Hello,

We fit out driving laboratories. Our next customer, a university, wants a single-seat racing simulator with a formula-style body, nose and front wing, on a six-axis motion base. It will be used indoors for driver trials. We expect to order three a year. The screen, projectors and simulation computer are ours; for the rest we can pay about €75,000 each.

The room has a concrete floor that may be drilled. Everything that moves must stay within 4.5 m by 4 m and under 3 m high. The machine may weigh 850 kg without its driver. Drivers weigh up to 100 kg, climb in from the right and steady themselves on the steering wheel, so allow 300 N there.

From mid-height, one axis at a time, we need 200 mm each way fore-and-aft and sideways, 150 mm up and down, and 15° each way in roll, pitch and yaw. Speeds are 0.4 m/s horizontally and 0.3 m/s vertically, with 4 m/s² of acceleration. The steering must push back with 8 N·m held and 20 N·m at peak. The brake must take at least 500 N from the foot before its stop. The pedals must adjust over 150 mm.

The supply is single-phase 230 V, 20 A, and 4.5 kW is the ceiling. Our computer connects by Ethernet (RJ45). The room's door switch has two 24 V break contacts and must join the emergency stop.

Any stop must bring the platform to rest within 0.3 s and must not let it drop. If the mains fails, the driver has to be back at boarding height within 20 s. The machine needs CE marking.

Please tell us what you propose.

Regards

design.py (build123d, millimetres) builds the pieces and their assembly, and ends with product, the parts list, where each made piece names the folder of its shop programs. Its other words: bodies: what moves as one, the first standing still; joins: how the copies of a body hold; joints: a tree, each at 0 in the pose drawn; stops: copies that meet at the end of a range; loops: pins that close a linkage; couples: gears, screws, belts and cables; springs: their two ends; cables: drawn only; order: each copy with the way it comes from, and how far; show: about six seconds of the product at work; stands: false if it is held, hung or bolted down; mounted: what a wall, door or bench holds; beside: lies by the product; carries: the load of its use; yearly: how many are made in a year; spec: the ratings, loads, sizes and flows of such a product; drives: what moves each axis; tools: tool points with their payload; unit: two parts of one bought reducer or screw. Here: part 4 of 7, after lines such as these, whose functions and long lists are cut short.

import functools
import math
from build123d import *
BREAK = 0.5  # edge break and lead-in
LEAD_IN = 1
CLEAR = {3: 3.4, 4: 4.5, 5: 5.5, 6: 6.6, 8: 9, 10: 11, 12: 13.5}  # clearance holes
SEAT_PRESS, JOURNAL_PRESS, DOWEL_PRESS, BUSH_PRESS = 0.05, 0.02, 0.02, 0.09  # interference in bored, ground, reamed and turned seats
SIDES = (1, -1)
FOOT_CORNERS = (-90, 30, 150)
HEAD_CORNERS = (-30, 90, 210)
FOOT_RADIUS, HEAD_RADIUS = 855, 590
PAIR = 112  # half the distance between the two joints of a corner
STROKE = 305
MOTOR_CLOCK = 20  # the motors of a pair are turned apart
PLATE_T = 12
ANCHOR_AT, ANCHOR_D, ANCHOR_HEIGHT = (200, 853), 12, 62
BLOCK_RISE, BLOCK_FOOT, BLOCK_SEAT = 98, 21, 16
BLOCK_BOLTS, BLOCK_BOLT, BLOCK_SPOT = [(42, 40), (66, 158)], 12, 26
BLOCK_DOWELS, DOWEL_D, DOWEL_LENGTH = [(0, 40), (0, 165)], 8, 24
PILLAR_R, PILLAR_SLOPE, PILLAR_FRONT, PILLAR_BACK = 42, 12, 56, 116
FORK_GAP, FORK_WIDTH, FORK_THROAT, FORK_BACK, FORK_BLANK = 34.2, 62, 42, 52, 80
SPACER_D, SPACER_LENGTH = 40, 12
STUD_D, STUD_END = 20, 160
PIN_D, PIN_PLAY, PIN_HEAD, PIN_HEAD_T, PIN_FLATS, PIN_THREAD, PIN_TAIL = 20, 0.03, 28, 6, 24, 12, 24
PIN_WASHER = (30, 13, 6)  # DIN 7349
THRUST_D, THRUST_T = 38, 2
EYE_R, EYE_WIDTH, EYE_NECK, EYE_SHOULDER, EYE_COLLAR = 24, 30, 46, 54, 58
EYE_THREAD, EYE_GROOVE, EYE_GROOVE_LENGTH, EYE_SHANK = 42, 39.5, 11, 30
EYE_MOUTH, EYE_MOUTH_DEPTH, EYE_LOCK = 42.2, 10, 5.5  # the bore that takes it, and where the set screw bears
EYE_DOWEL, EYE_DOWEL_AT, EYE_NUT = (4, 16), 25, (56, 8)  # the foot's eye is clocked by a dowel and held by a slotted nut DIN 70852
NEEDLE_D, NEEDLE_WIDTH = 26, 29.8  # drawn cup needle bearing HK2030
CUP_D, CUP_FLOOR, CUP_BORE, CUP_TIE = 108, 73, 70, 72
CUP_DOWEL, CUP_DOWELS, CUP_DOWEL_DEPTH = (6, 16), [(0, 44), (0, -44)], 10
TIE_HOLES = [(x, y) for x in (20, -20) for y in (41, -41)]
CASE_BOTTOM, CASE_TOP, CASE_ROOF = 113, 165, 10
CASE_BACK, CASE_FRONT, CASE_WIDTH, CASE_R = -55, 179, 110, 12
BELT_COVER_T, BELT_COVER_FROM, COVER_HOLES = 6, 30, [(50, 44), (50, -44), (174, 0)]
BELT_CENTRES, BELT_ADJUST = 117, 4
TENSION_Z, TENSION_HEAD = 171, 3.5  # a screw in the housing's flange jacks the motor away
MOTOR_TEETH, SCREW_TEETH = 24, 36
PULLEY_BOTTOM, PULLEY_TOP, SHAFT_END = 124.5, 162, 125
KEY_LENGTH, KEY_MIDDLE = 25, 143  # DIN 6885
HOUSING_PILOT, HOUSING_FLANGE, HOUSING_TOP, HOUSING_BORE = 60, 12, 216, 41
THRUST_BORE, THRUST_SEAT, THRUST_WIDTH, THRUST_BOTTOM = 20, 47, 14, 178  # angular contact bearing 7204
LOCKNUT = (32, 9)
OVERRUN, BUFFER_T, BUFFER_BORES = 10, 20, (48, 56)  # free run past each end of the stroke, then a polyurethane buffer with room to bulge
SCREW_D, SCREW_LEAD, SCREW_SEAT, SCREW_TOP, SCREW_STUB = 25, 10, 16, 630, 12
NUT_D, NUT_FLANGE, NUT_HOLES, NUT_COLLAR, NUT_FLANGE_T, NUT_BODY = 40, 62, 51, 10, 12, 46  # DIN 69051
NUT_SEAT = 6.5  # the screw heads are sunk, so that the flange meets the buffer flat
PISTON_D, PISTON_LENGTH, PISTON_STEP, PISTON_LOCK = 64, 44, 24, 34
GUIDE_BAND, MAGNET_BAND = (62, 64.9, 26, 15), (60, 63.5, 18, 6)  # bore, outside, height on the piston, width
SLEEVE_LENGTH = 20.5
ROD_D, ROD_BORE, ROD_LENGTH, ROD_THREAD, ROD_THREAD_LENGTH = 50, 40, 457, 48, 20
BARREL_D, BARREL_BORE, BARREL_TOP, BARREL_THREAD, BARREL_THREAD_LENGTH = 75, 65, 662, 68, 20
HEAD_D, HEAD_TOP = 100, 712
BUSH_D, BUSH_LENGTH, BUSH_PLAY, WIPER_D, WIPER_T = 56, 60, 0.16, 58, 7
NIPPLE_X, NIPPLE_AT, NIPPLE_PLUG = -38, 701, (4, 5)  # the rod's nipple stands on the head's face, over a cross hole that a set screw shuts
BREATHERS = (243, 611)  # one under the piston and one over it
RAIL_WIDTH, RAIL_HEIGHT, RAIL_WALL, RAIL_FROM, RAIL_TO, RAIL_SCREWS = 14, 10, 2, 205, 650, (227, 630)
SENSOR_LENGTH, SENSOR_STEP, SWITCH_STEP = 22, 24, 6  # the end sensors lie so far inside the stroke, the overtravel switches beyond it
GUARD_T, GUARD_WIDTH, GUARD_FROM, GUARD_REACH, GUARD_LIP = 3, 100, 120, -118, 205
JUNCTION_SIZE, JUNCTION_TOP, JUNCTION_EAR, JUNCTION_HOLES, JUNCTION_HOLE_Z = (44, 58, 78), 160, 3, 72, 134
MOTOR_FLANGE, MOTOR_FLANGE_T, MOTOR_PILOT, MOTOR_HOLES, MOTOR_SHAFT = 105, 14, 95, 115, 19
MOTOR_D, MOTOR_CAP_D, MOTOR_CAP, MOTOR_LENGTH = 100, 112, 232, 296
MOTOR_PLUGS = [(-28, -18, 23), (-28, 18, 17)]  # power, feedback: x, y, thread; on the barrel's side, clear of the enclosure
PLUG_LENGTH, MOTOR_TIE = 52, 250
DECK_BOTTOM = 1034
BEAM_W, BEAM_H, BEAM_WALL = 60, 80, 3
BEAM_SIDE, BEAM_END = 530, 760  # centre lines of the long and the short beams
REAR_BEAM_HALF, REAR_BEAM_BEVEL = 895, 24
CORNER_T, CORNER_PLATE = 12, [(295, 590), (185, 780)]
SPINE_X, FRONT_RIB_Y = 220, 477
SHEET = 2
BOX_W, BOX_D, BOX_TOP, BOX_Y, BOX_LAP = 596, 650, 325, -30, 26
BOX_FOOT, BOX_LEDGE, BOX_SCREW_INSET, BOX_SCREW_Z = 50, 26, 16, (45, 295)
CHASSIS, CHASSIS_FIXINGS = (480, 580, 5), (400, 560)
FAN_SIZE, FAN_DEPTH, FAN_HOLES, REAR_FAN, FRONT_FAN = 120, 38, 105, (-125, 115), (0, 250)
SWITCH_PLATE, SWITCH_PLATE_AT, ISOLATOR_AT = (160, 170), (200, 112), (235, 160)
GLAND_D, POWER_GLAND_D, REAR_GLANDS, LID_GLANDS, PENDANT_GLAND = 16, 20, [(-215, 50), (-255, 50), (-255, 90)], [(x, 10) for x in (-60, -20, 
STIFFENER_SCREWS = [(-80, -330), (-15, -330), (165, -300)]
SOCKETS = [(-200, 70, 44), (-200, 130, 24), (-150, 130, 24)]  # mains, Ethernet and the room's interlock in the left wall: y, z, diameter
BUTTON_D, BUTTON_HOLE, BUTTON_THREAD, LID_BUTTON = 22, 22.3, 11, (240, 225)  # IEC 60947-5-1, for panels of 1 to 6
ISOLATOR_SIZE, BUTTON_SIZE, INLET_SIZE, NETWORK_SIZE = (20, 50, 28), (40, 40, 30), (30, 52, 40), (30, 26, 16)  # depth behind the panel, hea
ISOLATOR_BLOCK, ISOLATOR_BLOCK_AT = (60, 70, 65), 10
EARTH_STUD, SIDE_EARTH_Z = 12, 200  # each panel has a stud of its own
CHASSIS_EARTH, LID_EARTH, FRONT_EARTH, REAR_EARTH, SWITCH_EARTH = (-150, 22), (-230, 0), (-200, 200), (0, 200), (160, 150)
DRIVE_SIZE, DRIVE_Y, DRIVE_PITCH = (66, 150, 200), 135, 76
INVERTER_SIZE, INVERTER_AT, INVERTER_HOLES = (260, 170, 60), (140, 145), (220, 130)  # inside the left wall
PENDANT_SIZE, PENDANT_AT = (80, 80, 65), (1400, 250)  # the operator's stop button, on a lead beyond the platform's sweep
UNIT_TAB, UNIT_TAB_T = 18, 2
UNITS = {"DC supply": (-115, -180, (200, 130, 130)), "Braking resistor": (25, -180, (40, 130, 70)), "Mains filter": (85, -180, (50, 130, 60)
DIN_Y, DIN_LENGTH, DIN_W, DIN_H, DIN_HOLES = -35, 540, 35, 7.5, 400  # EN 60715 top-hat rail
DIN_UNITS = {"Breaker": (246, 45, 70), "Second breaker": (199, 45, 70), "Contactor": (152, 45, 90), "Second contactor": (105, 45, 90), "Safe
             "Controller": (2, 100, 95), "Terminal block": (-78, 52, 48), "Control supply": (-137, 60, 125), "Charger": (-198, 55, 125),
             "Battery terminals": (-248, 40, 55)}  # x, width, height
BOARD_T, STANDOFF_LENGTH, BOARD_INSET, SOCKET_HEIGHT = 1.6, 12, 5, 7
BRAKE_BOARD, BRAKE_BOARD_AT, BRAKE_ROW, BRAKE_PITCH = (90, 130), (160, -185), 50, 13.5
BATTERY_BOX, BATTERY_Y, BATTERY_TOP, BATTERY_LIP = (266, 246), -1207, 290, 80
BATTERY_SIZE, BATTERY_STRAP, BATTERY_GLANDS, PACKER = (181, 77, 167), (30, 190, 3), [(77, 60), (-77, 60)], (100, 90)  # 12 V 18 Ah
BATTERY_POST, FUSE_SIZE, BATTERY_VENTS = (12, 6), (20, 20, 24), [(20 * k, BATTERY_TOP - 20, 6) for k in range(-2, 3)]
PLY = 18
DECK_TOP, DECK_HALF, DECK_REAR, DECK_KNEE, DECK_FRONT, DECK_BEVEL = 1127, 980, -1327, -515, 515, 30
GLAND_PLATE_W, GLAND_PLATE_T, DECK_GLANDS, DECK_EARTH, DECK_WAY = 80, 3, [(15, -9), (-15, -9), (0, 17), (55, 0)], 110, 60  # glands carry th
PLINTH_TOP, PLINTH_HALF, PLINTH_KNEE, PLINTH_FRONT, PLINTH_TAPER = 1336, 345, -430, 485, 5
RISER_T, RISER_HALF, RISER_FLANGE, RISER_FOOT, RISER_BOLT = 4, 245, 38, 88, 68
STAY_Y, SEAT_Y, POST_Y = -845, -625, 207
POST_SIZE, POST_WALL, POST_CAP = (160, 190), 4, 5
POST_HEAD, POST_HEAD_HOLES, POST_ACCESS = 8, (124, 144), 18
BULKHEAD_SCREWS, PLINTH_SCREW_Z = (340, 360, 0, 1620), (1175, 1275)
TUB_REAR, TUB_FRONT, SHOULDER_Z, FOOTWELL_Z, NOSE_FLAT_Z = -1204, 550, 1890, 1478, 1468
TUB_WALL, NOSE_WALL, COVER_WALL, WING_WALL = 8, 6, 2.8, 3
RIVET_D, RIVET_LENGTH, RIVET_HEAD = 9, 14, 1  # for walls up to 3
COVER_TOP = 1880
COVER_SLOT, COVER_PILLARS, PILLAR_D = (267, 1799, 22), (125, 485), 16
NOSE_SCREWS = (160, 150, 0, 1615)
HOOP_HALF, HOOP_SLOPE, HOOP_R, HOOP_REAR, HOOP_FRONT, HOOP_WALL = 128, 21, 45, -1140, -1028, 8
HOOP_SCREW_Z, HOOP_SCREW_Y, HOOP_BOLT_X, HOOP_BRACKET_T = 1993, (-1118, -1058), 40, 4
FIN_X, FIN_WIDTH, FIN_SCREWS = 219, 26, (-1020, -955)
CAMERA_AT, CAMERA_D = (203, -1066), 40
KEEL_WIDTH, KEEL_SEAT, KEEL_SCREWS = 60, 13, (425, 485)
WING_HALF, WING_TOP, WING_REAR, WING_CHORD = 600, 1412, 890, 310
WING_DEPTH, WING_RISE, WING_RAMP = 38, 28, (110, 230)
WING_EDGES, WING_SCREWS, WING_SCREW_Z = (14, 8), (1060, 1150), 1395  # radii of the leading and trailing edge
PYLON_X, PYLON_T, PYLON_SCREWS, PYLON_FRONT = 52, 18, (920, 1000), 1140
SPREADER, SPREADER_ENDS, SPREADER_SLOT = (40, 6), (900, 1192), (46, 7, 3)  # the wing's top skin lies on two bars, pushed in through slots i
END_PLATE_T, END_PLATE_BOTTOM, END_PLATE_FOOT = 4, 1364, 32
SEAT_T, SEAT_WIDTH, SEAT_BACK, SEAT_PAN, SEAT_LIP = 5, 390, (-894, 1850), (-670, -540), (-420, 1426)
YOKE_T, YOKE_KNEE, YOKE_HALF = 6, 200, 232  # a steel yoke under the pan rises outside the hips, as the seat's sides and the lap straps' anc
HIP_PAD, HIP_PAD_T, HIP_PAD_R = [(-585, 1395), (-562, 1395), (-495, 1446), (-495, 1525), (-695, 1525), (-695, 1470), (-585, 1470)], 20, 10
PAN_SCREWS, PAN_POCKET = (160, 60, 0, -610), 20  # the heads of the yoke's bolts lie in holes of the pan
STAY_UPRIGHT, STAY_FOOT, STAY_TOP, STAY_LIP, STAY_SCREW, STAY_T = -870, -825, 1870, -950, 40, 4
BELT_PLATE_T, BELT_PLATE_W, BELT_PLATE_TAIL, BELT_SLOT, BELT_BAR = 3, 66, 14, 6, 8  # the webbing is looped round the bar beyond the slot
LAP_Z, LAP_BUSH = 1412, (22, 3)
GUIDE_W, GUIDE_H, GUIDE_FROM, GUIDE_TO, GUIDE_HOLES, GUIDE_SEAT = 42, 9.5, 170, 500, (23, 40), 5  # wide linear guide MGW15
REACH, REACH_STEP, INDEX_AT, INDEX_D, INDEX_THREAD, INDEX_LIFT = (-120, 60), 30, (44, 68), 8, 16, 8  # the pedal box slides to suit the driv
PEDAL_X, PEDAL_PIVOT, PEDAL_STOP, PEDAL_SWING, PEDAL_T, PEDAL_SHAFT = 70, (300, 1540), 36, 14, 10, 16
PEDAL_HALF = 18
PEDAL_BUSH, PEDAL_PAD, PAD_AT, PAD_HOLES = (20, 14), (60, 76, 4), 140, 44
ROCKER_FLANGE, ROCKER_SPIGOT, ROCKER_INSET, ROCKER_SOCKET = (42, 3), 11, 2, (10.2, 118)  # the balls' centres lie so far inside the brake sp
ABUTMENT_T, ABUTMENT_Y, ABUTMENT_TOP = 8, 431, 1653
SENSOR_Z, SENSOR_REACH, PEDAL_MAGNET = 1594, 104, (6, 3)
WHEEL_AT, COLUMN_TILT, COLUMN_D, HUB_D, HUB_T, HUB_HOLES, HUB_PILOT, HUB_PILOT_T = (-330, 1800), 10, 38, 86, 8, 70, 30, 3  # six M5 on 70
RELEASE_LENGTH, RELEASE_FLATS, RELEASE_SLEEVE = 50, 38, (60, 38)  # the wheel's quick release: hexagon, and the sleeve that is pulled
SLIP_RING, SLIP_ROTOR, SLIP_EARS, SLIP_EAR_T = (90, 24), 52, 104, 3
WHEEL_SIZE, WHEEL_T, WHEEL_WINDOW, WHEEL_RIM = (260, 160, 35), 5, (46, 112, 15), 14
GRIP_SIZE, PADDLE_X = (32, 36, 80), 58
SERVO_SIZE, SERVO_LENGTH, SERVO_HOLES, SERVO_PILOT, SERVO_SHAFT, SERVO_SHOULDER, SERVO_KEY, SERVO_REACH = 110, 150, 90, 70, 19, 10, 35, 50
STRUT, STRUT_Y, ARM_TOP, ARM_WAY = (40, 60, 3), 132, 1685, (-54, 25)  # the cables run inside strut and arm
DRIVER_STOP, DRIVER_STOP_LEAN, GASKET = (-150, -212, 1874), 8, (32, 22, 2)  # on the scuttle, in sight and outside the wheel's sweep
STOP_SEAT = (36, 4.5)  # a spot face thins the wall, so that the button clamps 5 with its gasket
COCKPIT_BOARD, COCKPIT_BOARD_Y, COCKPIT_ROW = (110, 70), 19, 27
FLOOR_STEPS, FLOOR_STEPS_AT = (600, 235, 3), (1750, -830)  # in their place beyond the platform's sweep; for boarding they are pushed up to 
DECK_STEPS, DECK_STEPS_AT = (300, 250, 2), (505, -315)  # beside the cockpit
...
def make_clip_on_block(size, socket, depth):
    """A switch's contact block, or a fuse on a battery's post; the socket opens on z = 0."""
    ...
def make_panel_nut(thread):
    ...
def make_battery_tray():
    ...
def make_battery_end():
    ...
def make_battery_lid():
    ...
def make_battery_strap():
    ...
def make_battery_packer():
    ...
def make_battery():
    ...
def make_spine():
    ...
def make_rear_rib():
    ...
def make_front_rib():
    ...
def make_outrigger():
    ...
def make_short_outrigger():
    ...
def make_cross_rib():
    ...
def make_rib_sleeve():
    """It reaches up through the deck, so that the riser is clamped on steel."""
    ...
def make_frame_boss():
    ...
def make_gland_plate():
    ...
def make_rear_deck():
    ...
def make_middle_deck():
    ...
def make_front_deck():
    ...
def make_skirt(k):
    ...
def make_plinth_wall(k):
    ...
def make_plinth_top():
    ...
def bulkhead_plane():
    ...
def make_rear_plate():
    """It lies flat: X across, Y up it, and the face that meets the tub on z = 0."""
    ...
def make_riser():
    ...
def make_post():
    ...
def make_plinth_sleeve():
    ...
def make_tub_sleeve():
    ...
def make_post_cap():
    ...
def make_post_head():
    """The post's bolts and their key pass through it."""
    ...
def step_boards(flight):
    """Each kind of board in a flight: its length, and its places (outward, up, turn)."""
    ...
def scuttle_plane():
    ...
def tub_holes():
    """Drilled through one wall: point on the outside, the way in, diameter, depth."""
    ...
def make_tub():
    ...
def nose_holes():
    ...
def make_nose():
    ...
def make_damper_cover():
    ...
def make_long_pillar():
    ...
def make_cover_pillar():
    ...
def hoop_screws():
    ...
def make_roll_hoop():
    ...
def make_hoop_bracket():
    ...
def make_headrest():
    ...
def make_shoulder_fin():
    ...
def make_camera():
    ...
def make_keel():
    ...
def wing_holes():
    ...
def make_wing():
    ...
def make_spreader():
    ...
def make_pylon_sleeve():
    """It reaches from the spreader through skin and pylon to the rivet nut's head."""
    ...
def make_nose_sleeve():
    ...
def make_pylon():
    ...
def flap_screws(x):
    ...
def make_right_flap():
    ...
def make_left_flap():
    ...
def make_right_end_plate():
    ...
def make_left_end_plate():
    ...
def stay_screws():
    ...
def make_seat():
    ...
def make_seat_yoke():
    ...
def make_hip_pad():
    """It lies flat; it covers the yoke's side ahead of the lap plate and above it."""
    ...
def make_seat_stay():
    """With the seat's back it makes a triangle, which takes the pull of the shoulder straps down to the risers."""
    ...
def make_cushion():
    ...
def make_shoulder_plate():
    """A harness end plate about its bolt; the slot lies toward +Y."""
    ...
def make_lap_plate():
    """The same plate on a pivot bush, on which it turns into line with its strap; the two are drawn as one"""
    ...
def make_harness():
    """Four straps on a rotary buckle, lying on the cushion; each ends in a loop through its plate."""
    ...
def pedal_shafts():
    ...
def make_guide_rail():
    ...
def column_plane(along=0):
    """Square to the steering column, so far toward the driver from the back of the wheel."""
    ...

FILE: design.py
def make_steering_servo():
    with BuildPart() as servo:
        with BuildSketch():
            RectangleRounded(SERVO_SIZE, SERVO_SIZE, 10)
        extrude(amount=-SERVO_LENGTH)
        Cylinder(SERVO_PILOT / 2, 3, align=UP)
        with GridLocations(SERVO_HOLES, SERVO_HOLES, 2, 2):
            Hole(8 / 2, 14)
        Hole(SERVO_SHAFT / 2 + 3.1, SERVO_LENGTH - 30)
    return servo.part


def make_servo_shaft():
    with BuildPart() as shaft:
        revolve(half_section((0, 30.2 - SERVO_LENGTH), (SERVO_SHAFT + 6, 30.2 - SERVO_LENGTH), (SERVO_SHAFT + 6, SERVO_SHOULDER), (SERVO_SHAFT, SERVO_SHOULDER),
                             (SERVO_SHAFT, SERVO_REACH, BREAK), (6, SERVO_REACH), (6, SERVO_REACH - 16), (0, SERVO_REACH - 16)), Axis.Z)
        with Locations((key_floor(SERVO_SHAFT), 0, SERVO_KEY)):
            add(make_key(key_size(SERVO_SHAFT)), mode=Mode.SUBTRACT)
    return shaft.part

def column_blank():
    rear, flange = SERVO_FACE + SERVO_SHOULDER, -RELEASE_LENGTH - HUB_T
    with BuildPart() as blank:
        revolve(half_section((SERVO_SHAFT, rear, BREAK), (COLUMN_D, rear, LEAD_IN), (COLUMN_D, flange), (HUB_D, flange, BREAK), (HUB_D, -RELEASE_LENGTH, BREAK),
                             (HUB_PILOT - 0.05, -RELEASE_LENGTH), (HUB_PILOT - 0.05, COLUMN_END, BREAK), (SERVO_SHAFT, COLUMN_END, BREAK)), Axis.Z)
    return blank.part


def keyway_top(shaft):
    return key_floor(shaft) + key_size(shaft) + 0.3


def make_steering_column():
    """A short keyed hub, drawn against the shaft's shoulder; a set screw on the key takes up its play."""
    with BuildPart() as column:
        add(column_blank())
        Box(keyway_top(SERVO_SHAFT), key_size(SERVO_SHAFT), -SERVO_FACE, align=(Align.MIN, Align.CENTER, Align.MAX), mode=Mode.SUBTRACT)
        with PolarLocations(HUB_HOLES / 2, 6, 30):
            Hole(5 / 2, -SERVO_FACE)
        with Locations(Plane.YZ), Locations((0, SERVO_FACE + SERVO_KEY)):
            Cylinder(6 / 2, COLUMN_D, align=UP, mode=Mode.SUBTRACT)
    return column.part


def make_release_hub():
    """The half of the quick release that stays on the column; its back lies on z = 0."""
    with BuildPart() as hub:
        Cylinder(HUB_D / 2, HUB_T, align=UP)
        with BuildSketch():
            RegularPolygon(RELEASE_FLATS / 2, 6, major_radius=False)
        extrude(amount=RELEASE_LENGTH - HUB_T)
        Cylinder(HUB_PILOT / 2, 14, align=UP, mode=Mode.SUBTRACT)
        with PolarLocations(HUB_HOLES / 2, 6, 30):
            Hole(CLEAR[5] / 2)
    return hub.part


def make_release_collar():
    """The half that comes off with the wheel, whose back lies on z = 0."""
    sleeve, length = RELEASE_SLEEVE
    with BuildPart() as collar:
        revolve(half_section((0, -length), (sleeve, -length, 2), (sleeve, -HUB_T), (HUB_D, -HUB_T, BREAK), (HUB_D, 0, BREAK), (HUB_PILOT, 0), (HUB_PILOT, HUB_PILOT_T, BREAK),
                             (0, HUB_PILOT_T)), Axis.Z)
        with BuildSketch(Plane.XY.offset(-HUB_T)):
            RegularPolygon(RELEASE_FLATS / 2, 6, major_radius=False)
        extrude(amount=-length, mode=Mode.SUBTRACT)
        with PolarLocations(HUB_HOLES / 2, 6, 30):
            Hole(5 / 2)
    return collar.part


def make_slip_ring():
    outside, length = SLIP_RING
    with BuildPart() as ring:
        with BuildSketch():
            SlotCenterToCenter(SLIP_EARS, 14)
            with GridLocations(SLIP_EARS, 0, 2, 1):
                Circle(CLEAR[4] / 2, mode=Mode.SUBTRACT)
        extrude(amount=SLIP_EAR_T)
        Cylinder(outside / 2, length, align=UP)
        Hole(SLIP_ROTOR / 2 + 0.1)
    return ring.part


def make_steering_wheel():
    with BuildPart() as wheel:
        with BuildSketch():
            RectangleRounded(*WHEEL_SIZE)
            with GridLocations(WHEEL_SIZE[0] - 2 * WHEEL_RIM - WHEEL_WINDOW[0], 0, 2, 1):
                RectangleRounded(*WHEEL_WINDOW, mode=Mode.SUBTRACT)
            Circle(HUB_PILOT / 2 + 0.15, mode=Mode.SUBTRACT)
            with PolarLocations(HUB_HOLES / 2, 6, 30):
                Circle(CLEAR[5] / 2, mode=Mode.SUBTRACT)
            with GridLocations(2 * PADDLE_X, 24, 2, 2):
                Circle(CLEAR[5] / 2, mode=Mode.SUBTRACT)
        extrude(amount=WHEEL_T)
    return wheel.part


def make_grip():
    """It is pushed over the wheel's rim, whose edge lies on x = 0."""
    width, depth, length = GRIP_SIZE
    with BuildPart() as grip:
        with BuildSketch(Plane.XZ):
            with Locations((-WHEEL_RIM / 3, 0)):
                Ellipse(width / 2, depth / 2)
        extrude(amount=length / 2, both=True)
        Box(width, length, WHEEL_T + 0.2, align=(Align.MAX, Align.CENTER, Align.CENTER), mode=Mode.SUBTRACT)
    return grip.part


def make_paddle():
    """A shift paddle with its microswitch, behind the wheel."""
    with BuildPart() as paddle:
        Box(20, 40, 36, align=DOWN)
        with BuildSketch(Plane.XY.offset(-36)):
            with Locations((22, 0)):
                RectangleRounded(60, 70, 22)
        extrude(amount=3)
        with GridLocations(0, 24, 1, 2):
            Hole(5 / 2, 10)
    return paddle.part


def make_spacer_stud():
    """Male and female M3 board spacer."""
    with BuildPart() as stud:
        with BuildSketch():
            RegularPolygon(5.5 / 2, 6, major_radius=False)
        extrude(amount=STANDOFF_LENGTH)
        Cylinder(3 / 2, 4.5, align=DOWN)
        with Locations((0, 0, STANDOFF_LENGTH)):
            Hole(3 / 2, 7)
    return stud.part


# ---------------------------------------------------------------- places

def facing(point, way, x=None):
    """A place whose Z points along way: the head of a screw looks this way."""
    return Plane(point, x_dir=x, z_dir=way).location


def axis_of(place, local=(0, 0, 1)):
    return (place * Pos(local)).position - place.position


def point_of(place, *local):
    return (place * Pos(*local)).position


FLIP = Rot(180, 0, 0)
BLOCKS = [Rot(0, 0, a - 90) * Pos(0, FOOT_RADIUS, PLATE_T) for a in FOOT_CORNERS] + [Rot(0, 0, a - 90) * Pos(0, HEAD_RADIUS, HEAD_Z + BLOCK_RISE) * Rot(0, 180, 0)
        for a in HEAD_CORNERS]
LEG_BLOCKS = [(k, 3 + (k if side < 0 else k - 1) % 3, side) for k in range(3) for side in (-1, 1)]  # lower block, upper block, side
FEET, LEGS, RODS, SWIVELS = [], [], [], [None] * 12  # swivels 0 to 5 at the feet, 6 to 11 at the heads
for n, (lower, upper, side) in enumerate(LEG_BLOCKS):
    foot, head = (point_of(BLOCKS[k], side * PAIR, 0, BLOCK_RISE) for k in (lower, upper))
    along = (head - foot).normalized()
    inward = [axis_of(BLOCKS[k], (0, -1, 0)) for k in (lower, upper)]
    pins = [along.cross(way).normalized() for way in inward]
    FEET.append(facing(foot, along, pins[0].cross(along)))
    LEGS.append(FEET[n] * Rot(0, 0, side * MOTOR_CLOCK))
    RODS.append(facing(head, along, pins[1].cross(along)))
    SWIVELS[n], SWIVELS[n + 6] = (facing(at, way, pin.cross(way)) for at, way, pin in zip((foot, head), inward, pins))
LEG_LENGTH = (RODS[0].position - LEGS[0].position).length


def parked_twist(n):
    """How far the barrel stands turned against its rod when all six legs are closed."""
    span = RODS[n].position - LEGS[n].position
    along = Vector(span.X, span.Y, math.sqrt(LEG_CLOSED ** 2 - span.X ** 2 - span.Y ** 2))
    foot_pin, head_pin = (along.cross(axis_of(SWIVELS[k])) for k in (n, n + 6))
    return head_pin.get_signed_angle(foot_pin, along) + LEG_BLOCKS[n][2] * MOTOR_CLOCK


PISTONS = [rod * Pos(0, 0, PISTON_CLOSED - LEG_CLOSED) * Rot(0, 0, parked_twist(n)) for n, rod in enumerate(RODS)]
EYES = FEET + [rod * FLIP for rod in RODS]
MOTORS = [leg * Pos(BELT_CENTRES, 0, CASE_TOP) for leg in LEGS]
PINS = [swivel * Rot(90 * side, 0, 0) for swivel, (_, _, side) in zip(SWIVELS, LEG_BLOCKS * 2)]
SWIVEL_SEATS = [Pos(0, 0, -PILLAR_FRONT) * FLIP, Pos(0, 0, -PILLAR_BACK)]
MAGNET_CLOSED = PISTON_CLOSED + MAGNET_BAND[2] + MAGNET_BAND[3] / 2
SENSOR_HEIGHTS = [MAGNET_CLOSED + z for z in (-SWITCH_STEP, SENSOR_STEP, STROKE - SENSOR_STEP, STROKE + SWITCH_STEP)]
RAIL = Pos(-BARREL_D / 2, 0, 0) * Rot(0, 0, 180)
ANCHORS = [at_corner(a, x, y) for a in FOOT_CORNERS for x, y in both([ANCHOR_AT])]
BEAM_Z = BEAM_BOTTOM + BEAM_H / 2
MIRRORED = [Location(), Pos(0, 0, BEAM_Z) * Rot(0, 180, 0) * Pos(0, 0, -BEAM_Z)]  # a right-hand beam, turned over for the left


def copies(piece, places, *inner):
    """The piece at each of the places, or at each inner place of each."""
    return [place * at * piece for place in places for at in inner or [Location()]]


def at_height(places, z, turn=Location()):
    return [Pos(x, y, z) * turn for x, y in places]


def along_edge(outline, k, z):
    a, b = Vector(outline[k]), Vector(outline[(k + 1) % len(outline)])
    return facing((a.X, a.Y, z), (0, 0, 1), b - a)


REAR_FACE, FRONT_FACE = facing((0, BOX_REAR, 0), (0, -1, 0), (1, 0, 0)), facing((0, BOX_FRONT, 0), (0, 1, 0), (-1, 0, 0))
FANS = [REAR_FACE * Pos(REAR_FAN), FRONT_FACE * Pos(FRONT_FAN)]
ISOLATOR = REAR_FACE * Pos(*ISOLATOR_AT, SHEET)
INLETS = [facing((SHEET - BOX_W / 2, y, z), (-1, 0, 0)) for y, z, _ in SOCKETS]
STOP_GASKET = scuttle_plane().offset(BREAK - TUB_WALL).location * FLIP  # it beds the nut on the curved inside of the wall
STOP_BUTTONS = [Pos(*LID_BUTTON, BOX_TOP), scuttle_plane().offset(-STOP_SEAT[1]).location]
INVERTER = facing((2 * SHEET - BOX_W / 2, *INVERTER_AT), (1, 0, 0), (0, 1, 0))
GLANDS = {"Rear wall": [REAR_FACE * Pos(at) for at in REAR_GLANDS], "Enclosure lid": at_height(LID_GLANDS, BOX_TOP),
          "Battery tray": [facing((-BATTERY_BOX[0] / 2, BATTERY_Y + y, z), (-1, 0, 0)) for y, z in BATTERY_GLANDS],
          "Front wall": [FRONT_FACE * Pos(-x, z) for x, z in [*LEG_GLANDS, PENDANT_GLAND]],
          "Gland plate": [Pos(x, CABLE_Y + y, GLAND_PLATE_Z) * FLIP for x, y in DECK_GLANDS]}
GLAND_PLACES = [(sheet, place) for sheet, places in GLANDS.items() for place in places]
GLAND_NUTS = [place * Pos(0, 0, -(GLAND_PLATE_T if sheet == "Gland plate" else SHEET)) * FLIP for sheet, place in GLAND_PLACES]
POWER_ENTRIES = [FRONT_FACE * Pos(-x, z) for x, z in POWER_GLANDS]
UNDER = Pos(0, 0, -SHEET) * FLIP  # the far side of a panel
WALL_SCREWS = [facing((side * BOX_W / 2, BOX_Y + end * (BOX_D / 2 - BOX_SCREW_INSET), z), (side, 0, 0)) for side in SIDES for end in SIDES for z in BOX_SCREW_Z]
BATTERY_WALL_SCREWS = [facing((side * (BATTERY_BOX[0] / 2 + SHEET * (k > 1)), BATTERY_Y + y, z), (side, 0, 0)) for side in SIDES for k, (y, z) in enumerate(BATTERY_SCREWS)]
PANEL_FIXINGS = WALL_SCREWS + BATTERY_WALL_SCREWS + [REAR_FACE * at for at in at_height(SWITCH_SCREWS, SHEET)] + at_height(LID_SCREWS + STIFFENER_SCREWS, BOX_TOP)
CLINCHED = [at * Pos(0, 0, -SHEET * (3 if k in (10, 11, 14, 15) else 2)) * FLIP for k, at in enumerate(PANEL_FIXINGS)]
EARTHS = {  # each stud's head, looking along it
    "Chassis-1": Pos(*CHASSIS_EARTH, PLATE_T), "Front wall-1": facing((FRONT_EARTH[0], BOX_FRONT, FRONT_EARTH[1]), (0, -1, 0)),
    "Rear wall-1": REAR_FACE * Pos(REAR_EARTH) * FLIP,
    **{wall: facing((side * (BOX_W / 2 - SHEET), BOX_Y, SIDE_EARTH_Z), (-side, 0, 0)) for wall, side in zip(("Right wall-1", "Left wall-1"), SIDES)},
    "Enclosure lid-1": Pos(*LID_EARTH, BOX_TOP) * FLIP, "Switch plate-1": REAR_FACE * Pos(*SWITCH_EARTH, SHEET) * FLIP,
    "Gland plate-1": Pos(DECK_EARTH, CABLE_Y, GLAND_PLATE_Z)}
EARTH_LUGS = [stud * Pos(0, 0, {"Chassis-1": CHASSIS[2], "Gland plate-1": GLAND_PLATE_T}.get(name, SHEET)) for name, stud in EARTHS.items()]
CONTACT_BLOCK = ISOLATOR * Pos(0, 0, -ISOLATOR_BLOCK_AT) * FLIP
BATTERY_POSTS = [Vector(x, y, BATTERY_Z + BATTERY_SIZE[2] + BATTERY_POST[1]) for x, y in grid(BATTERY_SIZE[0] - 30, BATTERY_SIZE[1], 0, BATTERY_Y)]
FUSE = Pos(BATTERY_POSTS[0]) * Pos(0, 0, -BATTERY_POST[1])
DIN_PLACES = {name: Pos(x, DIN_Y, CHASSIS_Z + DIN_H) for name, (x, _, _) in DIN_UNITS.items()}
UNIT_PLACES = {name: Pos(x, y, CHASSIS_Z) for name, (x, y, _) in UNITS.items()}
BOARDS = [Pos(*BRAKE_BOARD_AT, CHASSIS_Z + STANDOFF_LENGTH), Pos(0, COCKPIT_BOARD_Y, SHELF_TOP + STANDOFF_LENGTH) * Rot(0, 0, 90)]
BOARD_FIXINGS = [board * Pos(at) for board, size in zip(BOARDS, (BRAKE_BOARD, COCKPIT_BOARD)) for at in board_holes(size)]

RIB_Z = DECK_BOTTOM + RIB[1] / 2
BOTH_WAYS = [Location(), Rot(0, 0, 180)]
BULKHEAD = bulkhead_plane()
STEPS = facing((*FLOOR_STEPS_AT, 0), (0, -1, 0), (1, 0, 0))  # X outward, Y up, Z along the treads
UPPER_STEPS = facing((*DECK_STEPS_AT, DECK_TOP), (-1, 0, 0), (0, -1, 0))  # they rise toward the nose


def on_steps(steps, flight, kind):
    """The places of one kind of board in a flight."""
    return [steps * Pos(x, y) * Rot(0, 0, turn) * Rot(90, 0, 0) for x, y, turn in step_boards(flight)[kind][1]]


HANDRAIL_FEET = [STEPS * Pos(x, y, -(FLOOR_STEPS[0] + HANDRAIL[0]) / 2) * Rot(0, 0, 90) for x, y in HANDRAIL_POSTS]
HANDRAIL_TOP = HANDRAIL_FEET[0] * Pos(HANDRAIL_POST[1], 0, 0) * Rot(0, 0, -90 - STEP_SLOPE) * Pos(0, HANDRAIL[0] / 2, 0)
HANDRAIL_CAPS = [HANDRAIL_TOP * facing((x, 0, 0), (way, 0, 0), (0, 1, 0)) for x, way in zip(HANDRAIL_ENDS, (-1, 1))]
TUB_NUTS, NOSE_NUTS, WING_NUTS = ([facing(at, -Vector(way)) for at, way, d, _ in holes if d == RIVET_D] for holes in (tub_holes(), nose_holes(), wing_holes()))
ARM_NUT = Pos(0, COVER_PILLARS[0], ARM_TOP)
NOSE_FIXINGS = [facing((x, TUB_FRONT - TUB_WALL, z), (0, -1, 0)) for x, z in grid(*NOSE_SCREWS)]
PYLON_FIXINGS = at_height(PYLON_HOLES, SPREADER_TOP - SPREADER[1], FLIP)
KEEL_FIXINGS = [Pos(0, y, FOOTWELL_Z - KEEL_SEAT) * FLIP for y in KEEL_SCREWS]
CLINCH_PLACES = [*(plane.offset(-HOOP_WALL - HOOP_BRACKET_T).location * FLIP for plane in hoop_screws()),
                 *(plane.offset(-SEAT_T - STAY_T).location * FLIP for plane in stay_screws())]
END_FACES = [(side, side * (END_PLATE_X + END_PLATE_T)) for side in SIDES]

LAP_ANCHORS = [facing((side * YOKE_HALF, SEAT_Y, LAP_Z), (-side, 0, 0), (0, -side, 0)) for side in SIDES]
PEDAL_SHAFTS = [facing((0, y, z), (1, 0, 0), (0, 1, 0)) for y, z in pedal_shafts()]
PEDALS = [PEDAL_SHAFTS[0] * Pos(0, 0, side * PEDAL_X - PEDAL_T / 2) for side in SIDES]  # throttle, brake
PADS = [pedal * facing((-PEDAL_HALF, PAD_AT, PEDAL_T / 2), (-1, 0, 0), (0, 0, 1)) for pedal in PEDALS]
ROCKING_SEATS = [facing(PEDAL_BALL, BRAKE_WAY), facing(CELL_BALL, -BRAKE_WAY)]
SPRINGS = [facing((PEDAL_X, SPRING_FROM, SPRING_Z), (0, 1, 0)), ROCKING_SEATS[0] * Pos(0, 0, -ROCKER_INSET)]
ABUTMENT_SEATS = [facing((x, ABUTMENT_Y, z), (0, -1, 0)) for x, z in ABUTMENT_HOLES]
THROTTLE_SENSOR = facing((PEDAL_X, ABUTMENT_Y + ABUTMENT_T, SENSOR_Z), (0, 1, 0))
WHEEL, SERVO = column_plane().location, column_plane(SERVO_FACE).location
INDEX = Pos(INDEX_AT[0], INDEX_Y, TRAY_Z)


if __name__ == "__main__":
    assembly = Compound(children=[
        make_floor_plate(),  # Floor plate-1
        *copies(make_pin(ANCHOR_D, ANCHOR_HEIGHT), [Pos(at) for at in ANCHORS]),  # Anchor
        *copies(make_washer(12), [Pos(*at, PLATE_T) for at in ANCHORS]),  # Anchor washer
        *copies(make_nut(12, False), [Pos(*at, PLATE_T + 2.5) for at in ANCHORS]),  # Anchor nut
        *copies(make_corner_block(), BLOCKS),  # Corner block
        *copies(make_pin(DOWEL_D, DOWEL_LENGTH), BLOCKS, *[Pos(x, y, -DOWEL_D) for x, y in BLOCK_DOWELS]),  # Dowel
        *copies(make_washer(12), BLOCKS, *at_height(both(BLOCK_BOLTS), BLOCK_SEAT)),  # Block washer
        *copies(make_cap_screw(12, 30), BLOCKS, *at_height(both(BLOCK_BOLTS), BLOCK_SEAT + 2.5)),  # Block screw
        *copies(make_swivel_cup(), SWIVELS, *SWIVEL_SEATS),  # Swivel cup
        *copies(make_swivel_cone(), SWIVELS, *SWIVEL_SEATS),  # Swivel cone
        *copies(make_clevis(), SWIVELS),  # Clevis
        *copies(make_swivel_spacer(), SWIVELS, Pos(0, 0, -PILLAR_BACK) * FLIP),  # Swivel spacer
        *copies(make_nut(STUD_D), SWIVELS, Pos(0, 0, -PILLAR_BACK - SPACER_LENGTH) * FLIP),  # Swivel nut
        *copies(make_joint_pin(), PINS, Pos(0, 0, FORK_WIDTH / 2)),  # Joint pin
        *copies(make_thrust_washer(), PINS, Pos(0, 0, FORK_GAP / 2 - THRUST_T), Pos(0, 0, -FORK_GAP / 2)),  # Thrust washer
        *copies(make_ring(*PIN_WASHER), PINS, Pos(0, 0, -FORK_WIDTH / 2) * FLIP),  # Pin washer
        *copies(make_nut(12), PINS, Pos(0, 0, -FORK_WIDTH / 2 - PIN_WASHER[2]) * FLIP),  # Pin nut
        *copies(make_eye(), EYES),  # Eye
        *copies(make_ring(NEEDLE_D, PIN_D, NEEDLE_WIDTH, BREAK), PINS, Pos(0, 0, -NEEDLE_WIDTH / 2)),  # Needle bearing
        *copies(make_foot_cup(), LEGS),  # Foot cup
        *copies(make_pin(*EYE_DOWEL), FEET, Pos(0, EYE_DOWEL_AT, EYE_NECK)),  # Eye dowel
        *copies(make_locknut(EYE_THREAD, *EYE_NUT), LEGS, Pos(0, 0, CUP_FLOOR)),  # Eye nut
        *copies(make_pin(*CUP_DOWEL), LEGS, *at_height(CUP_DOWELS, CASE_BOTTOM - CUP_DOWEL[1] / 2)),  # Cup dowel
        *copies(make_ring(CUP_D + 2.4, CUP_D, 5), LEGS, Pos(0, 0, CUP_TIE)),  # Foot tie
        *copies(make_cap_screw(8, 120), LEGS, *[Pos(x, y, EYE_SHOULDER) * FLIP for x, y in TIE_HOLES]),  # Tie screw
        *copies(make_belt_cover(), LEGS),  # Belt cover
        *copies(make_cap_screw(5, 16), LEGS, *at_height(COVER_HOLES, BELT_COVER_Z, FLIP)),  # Belt cover screw
        *copies(make_belt_case(), LEGS),  # Belt case
        *copies(make_motor(), MOTORS),  # Motor
        *copies(make_motor_shaft(), MOTORS),  # Motor shaft
        *copies(make_washer(8), MOTORS, *at_height(grid(MOTOR_SQUARE, MOTOR_SQUARE), -CASE_ROOF, FLIP)),  # Motor washer
        *copies(make_cap_screw(8, 25), MOTORS, *at_height(grid(MOTOR_SQUARE, MOTOR_SQUARE), -CASE_ROOF - 1.6, FLIP)),  # Motor screw
        *copies(make_hexagon_screw(5, 16, 8, TENSION_HEAD), LEGS, facing((BELT_CENTRES - MOTOR_FLANGE / 2 - TENSION_HEAD, 0, TENSION_Z), (1, 0, 0))),  # Tension screw
        *copies(make_plug(MOTOR_PLUGS[0][2]), MOTORS, Pos(*MOTOR_PLUGS[0][:2], MOTOR_LENGTH)),  # Power plug
        *copies(make_plug(MOTOR_PLUGS[1][2]), MOTORS, Pos(*MOTOR_PLUGS[1][:2], MOTOR_LENGTH)),  # Feedback plug
        *copies(make_ring(MOTOR_CAP_D + 2.4, MOTOR_CAP_D, 5), MOTORS, Pos(0, 0, MOTOR_TIE)),  # Cable tie
        *copies(make_pulley(MOTOR_TEETH, MOTOR_SHAFT, True), LEGS, Pos(BELT_CENTRES, 0, 0)),  # Motor pulley
        *copies(make_pulley(SCREW_TEETH, SCREW_SEAT, False), LEGS),  # Screw pulley
        *copies(make_key(key_size(MOTOR_SHAFT)), LEGS, Pos(BELT_CENTRES + key_floor(MOTOR_SHAFT), 0, KEY_MIDDLE)),  # Motor key
        *copies(make_key(key_size(SCREW_SEAT)), LEGS, Pos(key_floor(SCREW_SEAT), 0, KEY_MIDDLE)),  # Screw key
        *copies(make_ring(22, 6.6, 2), LEGS, Pos(BELT_CENTRES, 0, PULLEY_BOTTOM) * FLIP, Pos(0, 0, PULLEY_BOTTOM) * FLIP, Pos(0, 0, SCREW_TOP + SLEEVE_LENGTH)),  # End washer
        *copies(make_cap_screw(6, 16), LEGS, Pos(BELT_CENTRES, 0, PULLEY_BOTTOM - 2) * FLIP, Pos(0, 0, PULLEY_BOTTOM - 2) * FLIP, Pos(0, 0, SCREW_TOP + SLEEVE_LENGTH + 2)),  # End screw
        *copies(make_belt(), LEGS),  # Belt
        *copies(make_bearing_housing(), LEGS),  # Bearing housing
        *copies(make_ring(THRUST_SEAT, 33.6, THRUST_WIDTH, LEAD_IN), LEGS, Pos(0, 0, THRUST_BOTTOM), Pos(0, 0, THRUST_BOTTOM + THRUST_WIDTH)),  # Thrust outer ring
        *copies(make_ring(33.5, THRUST_BORE, THRUST_WIDTH, BREAK), LEGS, Pos(0, 0, THRUST_BOTTOM), Pos(0, 0, THRUST_BOTTOM + THRUST_WIDTH)),  # Thrust inner ring
        *copies(make_clamp_ring(), LEGS, Pos(0, 0, RING_BOTTOM)),  # Clamp ring
        *copies(make_locknut(THRUST_BORE, *LOCKNUT), LEGS, Pos(0, 0, THRUST_BOTTOM - LOCKNUT[1])),  # Locknut
        *copies(make_lower_buffer(), LEGS, Pos(0, 0, HOUSING_TOP)),  # Lower buffer
        *copies(make_ball_screw(), LEGS),  # Ball screw
        *copies(make_screw_sleeve(), LEGS, Pos(0, 0, SCREW_TOP)),  # Screw sleeve
        *copies(make_ball_nut(), PISTONS),  # Ball nut
        *copies(make_nut_nipple(), PISTONS, nut_port().location),  # Nut nipple
        *copies(make_cap_screw(5, 20), PISTONS, *[Pos(0, 0, -NUT_SEAT) * at * FLIP for at in PolarLocations(NUT_HOLES / 2, 4, 45)]),  # Nut screw
        *copies(make_piston(), PISTONS),  # Piston
        *copies(make_ring(GUIDE_BAND[1], GUIDE_BAND[0], GUIDE_BAND[3]), PISTONS, Pos(0, 0, GUIDE_BAND[2])),  # Guide band
        *copies(make_ring(MAGNET_BAND[1], MAGNET_BAND[0], MAGNET_BAND[3]), PISTONS, Pos(0, 0, MAGNET_BAND[2])),  # Magnet band
        *copies(make_rod(), RODS, Pos(0, 0, -EYE_SHOULDER - ROD_LENGTH)),  # Rod
        *copies(make_set_screw(6, 6), PISTONS, facing((ROD_THREAD / 2 + 6, 0, PISTON_LOCK), (1, 0, 0))),  # Piston set screw
        *copies(make_set_screw(4, 5), RODS, *[facing((side * (EYE_GROOVE / 2 + 5), 0, -EYE_SHOULDER - EYE_LOCK), (side, 0, 0)) for side in SIDES]),  # Rod set screw
        *copies(make_barrel(), LEGS),  # Barrel
        *copies(make_barrel_head(), LEGS),  # Barrel head
        *copies(make_rod_bush(), LEGS, Pos(0, 0, HEAD_BOTTOM)),  # Rod bush
        *copies(make_upper_buffer(), LEGS, Pos(0, 0, HEAD_BOTTOM - BUFFER_T)),  # Upper buffer
        *copies(make_ring(WIPER_D + BUSH_PRESS, ROD_D + 0.05, WIPER_T, BREAK), LEGS, Pos(0, 0, HEAD_TOP - WIPER_T)),  # Wiper
        *copies(make_fitting(6, 5, 7, 10, 6.5), LEGS, Pos(NIPPLE_X, 0, HEAD_TOP)),  # Grease nipple
        *copies(make_set_screw(*NIPPLE_PLUG), LEGS, facing((-HEAD_D / 2, 0, NIPPLE_AT), (-1, 0, 0))),  # Head plug
        *copies(make_grease_plug(), LEGS, facing((0, -BARREL_D / 2, GREASE_PORT), (0, -1, 0))),  # Grease plug
        *copies(make_fitting(5, 4, 8, 7, 7), LEGS, *[facing((0, BARREL_D / 2, z), (0, 1, 0)) for z in BREATHERS]),  # Breather
        *copies(make_sensor_rail(), LEGS, RAIL),  # Sensor rail
        *copies(make_button_screw(4, 6), LEGS, *[RAIL * facing((RAIL_WALL, 0, z), (1, 0, 0)) for z in RAIL_SCREWS]),  # Rail screw
        *copies(make_stroke_sensor(), LEGS, *[RAIL * Pos(RAIL_WALL, 0, z) for z in SENSOR_HEIGHTS[1:3]]),  # End sensor
        *copies(make_stroke_sensor(), LEGS, *[RAIL * Pos(RAIL_WALL, 0, z) for z in SENSOR_HEIGHTS[::3]]),  # Overtravel switch
        *copies(make_guard(), LEGS),  # Guard
        *copies(make_junction_box(), LEGS, Pos(CASE_BACK - GUARD_T, 0, 0)),  # Junction box

        *copies(make_junction_lid(), LEGS, Pos(CASE_BACK - GUARD_T, 0, 0)),  # Junction lid
        *copies(make_cap_screw(5, 16), LEGS, *[facing((CASE_BACK - GUARD_T - JUNCTION_EAR, side * JUNCTION_HOLES / 2, JUNCTION_HOLE_Z), (-1, 0, 0)) for side in SIDES]),  # Guard screw
        *copies(make_corner_plate(), [Rot(0, 0, a - 90) for a in HEAD_CORNERS], Pos(0, 0, BEAM_BOTTOM - CORNER_T)),  # Corner plate
        Pos(0, -BEAM_SIDE, BEAM_Z) * make_rear_beam(),  # Rear beam-1
        *copies(make_side_beam(), MIRRORED, Rot(0, 0, -60) * Pos(0, BEAM_SIDE, BEAM_Z)),  # Side beam
        Pos(0, BEAM_END, BEAM_Z) * make_front_beam(),  # Front beam-1
        *copies(make_corner_beam(), MIRRORED, Rot(0, 0, -120) * Pos(0, BEAM_END, BEAM_Z)),  # Corner beam
        *copies(make_beam_cap(), [Pos(side * REAR_BEAM_HALF, -BEAM_SIDE, BEAM_Z) * Rot(0, side * (90 + REAR_BEAM_BEVEL), 0) for side in SIDES]),  # Beam cap
        *copies(make_beam_sleeve(), at_height(FRAME_BOLTS, BEAM_BOTTOM)),  # Beam sleeve
        Pos(0, 0, PLATE_T) * make_chassis(),  # Chassis-1
        *copies(make_unit(*DRIVE_SIZE), [Pos(x, DRIVE_Y, CHASSIS_Z) for x in DRIVE_X]),  # Drive
        UNIT_PLACES["DC supply"] * make_unit(*UNITS["DC supply"][2]),  # DC supply-1
        UNIT_PLACES["Braking resistor"] * make_unit(*UNITS["Braking resistor"][2]),  # Braking resistor-1
        UNIT_PLACES["Mains filter"] * make_unit(*UNITS["Mains filter"][2]),  # Mains filter-1
        Pos(0, DIN_Y, CHASSIS_Z) * make_din_rail(),  # DIN rail-1
        *copies(make_button_screw(5, 8), at_height(UNIT_SCREWS, CHASSIS_Z + UNIT_TAB_T) + at_height(DIN_SCREWS, CHASSIS_Z + 1)),  # Unit screw
        *copies(make_din_unit(*DIN_UNITS["Breaker"][1:]), [DIN_PLACES["Breaker"], DIN_PLACES["Second breaker"]]),  # Breaker
        *copies(make_din_unit(*DIN_UNITS["Contactor"][1:]), [DIN_PLACES["Contactor"], DIN_PLACES["Second contactor"]]),  # Contactor
        DIN_PLACES["Safety relay"] * make_din_unit(*DIN_UNITS["Safety relay"][1:]),  # Safety relay-1
        DIN_PLACES["Controller"] * make_din_unit(*DIN_UNITS["Controller"][1:]),  # Controller-1
        DIN_PLACES["Terminal block"] * make_din_unit(*DIN_UNITS["Terminal block"][1:]),  # Terminal block-1
        DIN_PLACES["Control supply"] * make_din_unit(*DIN_UNITS["Control supply"][1:]),  # Control supply-1
        DIN_PLACES["Charger"] * make_din_unit(*DIN_UNITS["Charger"][1:]),  # Charger-1
        DIN_PLACES["Battery terminals"] * make_din_unit(*DIN_UNITS["Battery terminals"][1:]),  # Battery terminals-1
        BOARDS[0] * make_brake_board(),  # Brake board-1
        BOARDS[1] * make_cockpit_board(),  # Cockpit board-1
        *copies(make_spacer_stud(), BOARD_FIXINGS, Pos(0, 0, -STANDOFF_LENGTH)),  # Board spacer
        *copies(make_cap_screw(3, 6), BOARD_FIXINGS, Pos(0, 0, BOARD_T)),  # Board screw
        Pos(0, BOX_FRONT, 0) * make_front_wall(),  # Front wall-1
        Pos(0, BOX_REAR, 0) * Rot(0, 0, 180) * make_rear_wall(),  # Rear wall-1
        Pos(0, BOX_Y, 0) * make_right_wall(),  # Right wall-1
        Pos(0, BOX_Y, 0) * Rot(0, 0, 180) * make_left_wall(),  # Left wall-1
        Pos(0, 0, LID_Z) * make_enclosure_lid(),  # Enclosure lid-1
        REAR_FACE * make_switch_plate(),  # Switch plate-1
        make_lid_stiffener(),  # Lid stiffener-1
        INVERTER * make_inverter(),  # Inverter-1
        Pos(PENDANT_AT) * make_pendant(),  # Stop pendant-1
        *copies(make_fan(), FANS, UNDER),  # Fan
        *copies(make_fan_guard(), FANS),  # Fan guard
        *copies(make_button_screw(4, 16), FANS, *at_height(grid(FAN_HOLES, FAN_HOLES), SHEET)),  # Fan screw
        *copies(make_button_screw(4, 8), [INVERTER], *at_height(grid(*INVERTER_HOLES), -SHEET, FLIP)),  # Inverter screw
        *copies(make_button_screw(4, 8), PANEL_FIXINGS),  # Panel screw
        *copies(make_clinch_nut(4), CLINCHED),  # Panel nut
        *copies(make_earth_stud(), EARTHS.values()),  # Earth stud
        *copies(make_washer(5), EARTH_LUGS),  # Earth lug
        *copies(make_nut(5, False), EARTH_LUGS, Pos(0, 0, 1)),  # Earth nut
        *copies(make_button_screw(5, 12), at_height(BOX_FIXINGS, PLATE_T + SHEET) + at_height(grid(*CHASSIS_FIXINGS), CHASSIS_Z)),  # Floor screw
        ISOLATOR * make_panel_part(BUTTON_D, *ISOLATOR_SIZE),  # Isolator-1
        CONTACT_BLOCK * make_clip_on_block(ISOLATOR_BLOCK, BUTTON_D, ISOLATOR_SIZE[0] - ISOLATOR_BLOCK_AT),  # Contact block-1
        *copies(make_stop_button(), STOP_BUTTONS),  # Stop button
        STOP_GASKET * make_ring(*GASKET),  # Button gasket-1
        *copies(make_panel_nut(BUTTON_D), [ISOLATOR * UNDER, STOP_BUTTONS[0] * UNDER, STOP_GASKET * Pos(0, 0, GASKET[2])]),  # Switch nut
        INLETS[0] * make_panel_part(SOCKETS[0][2], *INLET_SIZE),  # Mains inlet-1
        INLETS[0] * UNDER * make_panel_nut(SOCKETS[0][2]),  # Inlet nut-1
        INLETS[1] * make_panel_part(SOCKETS[1][2], *NETWORK_SIZE),  # Network socket-1
        INLETS[2] * make_panel_part(SOCKETS[2][2], *NETWORK_SIZE),  # Interlock socket-1
        *copies(make_panel_nut(SOCKETS[1][2]), INLETS[1:], UNDER),  # Socket nut
        *copies(make_gland(GLAND_D), [place for _, place in GLAND_PLACES]),  # Gland
        *copies(make_panel_nut(GLAND_D), GLAND_NUTS),  # Gland nut
        *copies(make_gland(POWER_GLAND_D), POWER_ENTRIES),  # Power gland
        *copies(make_panel_nut(POWER_GLAND_D), POWER_ENTRIES, UNDER),  # Power gland nut
        Pos(0, BATTERY_Y, 0) * make_battery_tray(),  # Battery tray-1
        *copies(make_battery_end(), [Pos(0, BATTERY_Y, 0) * way for way in BOTH_WAYS], Pos(0, BATTERY_BOX[1] / 2, 0)),  # Battery end
        Pos(0, BATTERY_Y, 0) * make_battery_lid(),  # Battery lid-1
        Pos(0, BATTERY_Y, BATTERY_Z + BATTERY_SIZE[2]) * make_battery_strap(),  # Battery strap-1
        *copies(make_cap_screw(8, 180), at_height(BATTERY_FIXINGS, BATTERY_Z + BATTERY_SIZE[2] + BATTERY_STRAP[2])),  # Strap screw
        *copies(make_battery(), [Pos(0, BATTERY_Y + side * BATTERY_SIZE[1] / 2, BATTERY_Z) for side in SIDES]),  # Battery
        FUSE * make_clip_on_block(FUSE_SIZE, *BATTERY_POST),  # Battery fuse-1
        *copies(make_battery_packer(), [facing((side * BATTERY_SIZE[0] / 2, BATTERY_Y, BATTERY_Z + BATTERY_SIZE[2] / 2), (side, 0, 0), (0, 1, 0)) for side in SIDES]),  # Battery packer
        *copies(make_spine(), [Pos(side * SPINE_X, 0, RIB_Z) * Rot(0, 0, 90) for side in SIDES]),  # Spine
        Pos(0, REAR_RIB_Y, RIB_Z) * make_rear_rib(),  # Rear rib-1
        Pos(0, FRONT_RIB_Y, RIB_Z) * make_front_rib(),  # Front rib-1
        *copies(make_outrigger(), [Pos(0, y, RIB_Z) for y in OUTRIGGER_Y], *BOTH_WAYS),  # Outrigger
        *copies(make_short_outrigger(), [Pos(0, 0, RIB_Z)], *BOTH_WAYS),  # Short outrigger
        *copies(make_cross_rib(), [Pos(0, y, RIB_Z) for y in OUTRIGGER_Y]),  # Cross rib
        *copies(make_rib_sleeve(), at_height(RISER_BOLTS, DECK_BOTTOM)),  # Rib sleeve
        *copies(make_frame_boss(), at_height(FRAME_BOLTS, DECK_BOTTOM)),  # Frame boss
        *copies(make_cap_screw(12, 100), at_height(FRAME_BOLTS, BEAM_BOTTOM - 2.5, FLIP)),  # Frame bolt
        *copies(make_washer(12), at_height(FRAME_BOLTS, BEAM_BOTTOM, FLIP)),  # Frame washer
        Pos(0, CABLE_Y, GLAND_PLATE_Z) * make_gland_plate(),  # Gland plate-1
        Pos(0, 0, PANEL_Z) * make_rear_deck(),  # Rear deck-1
        Pos(0, 0, PANEL_Z) * make_middle_deck(),  # Middle deck-1
        Pos(0, 0, PANEL_Z) * make_front_deck(),  # Front deck-1
        *copies(make_deck_nut(), at_height(DECK_SCREWS, PANEL_Z)),  # Deck nut
        *copies(make_sunk_screw(5, 30), at_height(DECK_SCREWS, DECK_TOP)),  # Deck screw
        along_edge(DECK_OUTLINE, 0, DECK_BOTTOM) * make_skirt(0),  # Right skirt-1
        along_edge(DECK_OUTLINE, 1, DECK_BOTTOM) * make_skirt(1),  # Right front skirt-1
        along_edge(DECK_OUTLINE, 2, DECK_BOTTOM) * make_skirt(2),  # Front skirt-1
        along_edge(DECK_OUTLINE, 3, DECK_BOTTOM) * make_skirt(3),  # Left front skirt-1
        along_edge(DECK_OUTLINE, 4, DECK_BOTTOM) * make_skirt(4),  # Left skirt-1
        along_edge(DECK_OUTLINE, 5, DECK_BOTTOM) * make_skirt(5),  # Rear skirt-1
        *copies(make_riser(), [Pos(0, y, 0) for y in RISER_Y]),  # Riser
        *copies(make_weld_nut(), at_height(STAY_BOLTS + SEAT_BOLTS + POST_BOLTS, PLINTH_TOP - PLY - RISER_T, FLIP)),  # Weld nut
        *copies(make_cap_screw(8, 110), at_height(RISER_BOLTS, DECK_TOP + RISER_T)),  # Riser bolt
        *copies(make_washer(8), at_height(RISER_BOLTS, DECK_BOTTOM, FLIP)),  # Riser washer
        *copies(make_nut(8), at_height(RISER_BOLTS, DECK_BOTTOM - 1.6, FLIP)),  # Riser nut
        along_edge(PLINTH_OUTLINE, 0, DECK_TOP) * make_plinth_wall(0),  # Plinth right wall-1
        along_edge(PLINTH_OUTLINE, 1, DECK_TOP) * make_plinth_wall(1),  # Plinth right cheek-1
        along_edge(PLINTH_OUTLINE, 2, DECK_TOP) * make_plinth_wall(2),  # Plinth front wall-1
        along_edge(PLINTH_OUTLINE, 3, DECK_TOP) * make_plinth_wall(3),  # Plinth left cheek-1
        along_edge(PLINTH_OUTLINE, 4, DECK_TOP) * make_plinth_wall(4),  # Plinth left wall-1
        Pos(0, 0, PLINTH_TOP - PLY) * make_plinth_top(),  # Plinth top-1
        BULKHEAD * make_rear_plate(),  # Rear plate-1
        *copies(make_sunk_screw(4, 50, 8), [BULKHEAD], *at_height(PLINTH_SCREWS, PLY)),  # Plinth screw
        *copies(make_tapping_screw(4.8, 19), [BULKHEAD], *at_height(grid(*BULKHEAD_SCREWS), -TUB_WALL, FLIP)),  # Bulkhead screw
        facing((0, POST_Y, 0), (0, 1, 0), (0, 0, 1)) * make_post(),  # Post-1
        Pos(0, 0, PLINTH_TOP) * make_post_cap(),  # Post cap-1
        Pos(0, 0, FOOTWELL_Z - POST_HEAD) * make_post_head(),  # Post head-1
        *copies(make_plinth_sleeve(), at_height(STAY_BOLTS + SEAT_BOLTS + POST_BOLTS, PLINTH_TOP - PLY)),  # Plinth sleeve
        *copies(make_tub_sleeve(), at_height(FOOT_SCREWS, FOOTWELL_Z) + at_height(STAY_BOLTS + SEAT_BOLTS, PLINTH_TOP)),  # Tub sleeve
        make_tub(),  # Tub-1
        make_nose(),  # Nose-1
        make_wing(),  # Wing-1
        make_damper_cover(),  # Damper cover-1
        *copies(make_spread_nut(TUB_WALL), TUB_NUTS),  # Tub nut
        *copies(make_spread_nut(NOSE_WALL), NOSE_NUTS),  # Nose nut
        *copies(make_rivet_nut(), [*WING_NUTS, ARM_NUT]),  # Rivet nut
        *copies(make_nose_sleeve(), NOSE_FIXINGS, FLIP),  # Nose sleeve
        *copies(make_ring(22, 6.6, 2), NOSE_FIXINGS),  # Nose washer
        *copies(make_cap_screw(6, 30), NOSE_FIXINGS, Pos(0, 0, 2)),  # Nose screw
        *copies(make_pylon(), [Pos(side * PYLON_X, 0, WING_TOP + WING_RISE) for side in SIDES]),  # Pylon
        *copies(make_pylon_sleeve(), at_height(PYLON_HOLES, SPREADER_TOP)),  # Pylon sleeve
        *copies(make_spreader(), [Pos(side * PYLON_X, 0, SPREADER_TOP - SPREADER[1]) for side in SIDES]),  # Spreader
        *copies(make_washer(6), PYLON_FIXINGS + KEEL_FIXINGS),  # Body washer
        *copies(make_cap_screw(6, 60), PYLON_FIXINGS, Pos(0, 0, 1.6)),  # Pylon screw
        make_right_end_plate(),  # Right end plate-1
        make_left_end_plate(),  # Left end plate-1
        make_right_flap(),  # Right flap-1
        make_left_flap(),  # Left flap-1
        *copies(make_button_screw(6, 16), [facing((x, y, WING_SCREW_Z), (side, 0, 0)) for side, x in END_FACES for y in WING_SCREWS]),  # End plate screw
        *copies(make_tapping_screw(4.2, 19), [facing(at, (side, 0, 0)) for side, x in END_FACES for at in flap_screws(x)]),  # Flap screw
        ARM_NUT * Pos(0, 0, RIVET_HEAD) * make_long_pillar(),  # Long pillar-1
        Pos(0, COVER_PILLARS[1], RECESS_Z + RIVET_HEAD) * make_cover_pillar(),  # Cover pillar-1
        *copies(make_button_screw(4, 12), [Pos(0, y, COVER_TOP + 0.05) for y in COVER_PILLARS]),  # Cover screw
        make_hoop_bracket(),  # Hoop bracket-1
        *copies(make_button_screw(6, 25), at_height(SHOULDER_NUTS[:2], HOOP_BRACKET_Z + HOOP_BRACKET_T / 2)),  # Shoulder screw
        make_roll_hoop(),  # Roll hoop-1
        *copies(make_ring(18, 6.4, 1.6), [plane.location for plane in hoop_screws()]),  # Hoop washer
        *copies(make_button_screw(6, 20), [plane.offset(1.6).location for plane in hoop_screws()]),  # Hoop screw
        *copies(make_clinch_nut(6), CLINCH_PLACES),  # Clinch nut
        Pos(0, HOOP_FRONT, SHOULDER_Z) * make_headrest(),  # Headrest-1
        *copies(make_shoulder_fin(), [Pos(side * FIN_X, 0, SHOULDER_Z) for side in SIDES]),  # Shoulder fin
        *copies(make_tapping_screw(4.2, 16), at_height(FIN_HOLES, SHOULDER_Z + 8)),  # Fin screw
        Pos(*CAMERA_AT, SHOULDER_Z + RIVET_HEAD) * make_camera(),  # Camera-1
        Pos(0, 0, FOOTWELL_Z) * make_keel(),  # Keel-1
        *copies(make_cap_screw(6, 30), KEEL_FIXINGS, Pos(0, 0, 1.6)),  # Keel screw
        make_seat(),  # Seat-1
        make_seat_stay(),  # Seat stay-1
        *copies(make_sunk_screw(6, 16), [plane.location for plane in stay_screws()]),  # Seat screw
        make_seat_yoke(),  # Seat yoke-1
        *copies(make_button_screw(10, 50), at_height(SEAT_BOLTS, YOKE_TOP)),  # Yoke bolt
        *copies(make_sunk_screw(6, 10), at_height(grid(*PAN_SCREWS), YOKE_TOP + SEAT_T)),  # Pan screw
        *copies(make_hip_pad(), [facing((x, SEAT_Y, LAP_Z), (1, 0, 0), (0, 1, 0)) for x in (YOKE_HALF - HIP_PAD_T, -YOKE_HALF)]),  # Hip pad
        make_cushion(),  # Cushion-1
        make_harness(),  # Harness-1
        *copies(make_shoulder_plate(), at_height(STRAP_BOLTS, STAY_TOP)),  # Shoulder plate
        *copies(make_lap_plate(), LAP_ANCHORS),  # Lap plate
        *copies(make_button_screw(10, 25), LAP_ANCHORS, Pos(0, 0, LAP_BUSH[1] + BELT_PLATE_T)),  # Lap bolt
        *copies(make_cap_screw(10, 25), at_height(STRAP_BOLTS, STAY_TOP + BELT_PLATE_T)),  # Harness bolt
        *copies(make_nut(10), at_height(STRAP_BOLTS, STAY_TOP - STAY_T, FLIP) + [at * Pos(0, 0, -YOKE_T) * FLIP for at in LAP_ANCHORS]),  # Harness nut
        *copies(make_cap_screw(10, 50), at_height(STAY_BOLTS, TUB_FLOOR + STAY_T)),  # Seat bolt
        *copies(make_cap_screw(10, 40), at_height(POST_BOLTS, PLINTH_TOP + POST_CAP)),  # Post bolt
        Pos(0, 0, FOOT_TOP) * make_guide_rail(),  # Guide rail-1
        *copies(make_cap_screw(4, 12), at_height(GUIDE_SCREWS, FOOT_TOP + GUIDE_SEAT)),  # Guide screw
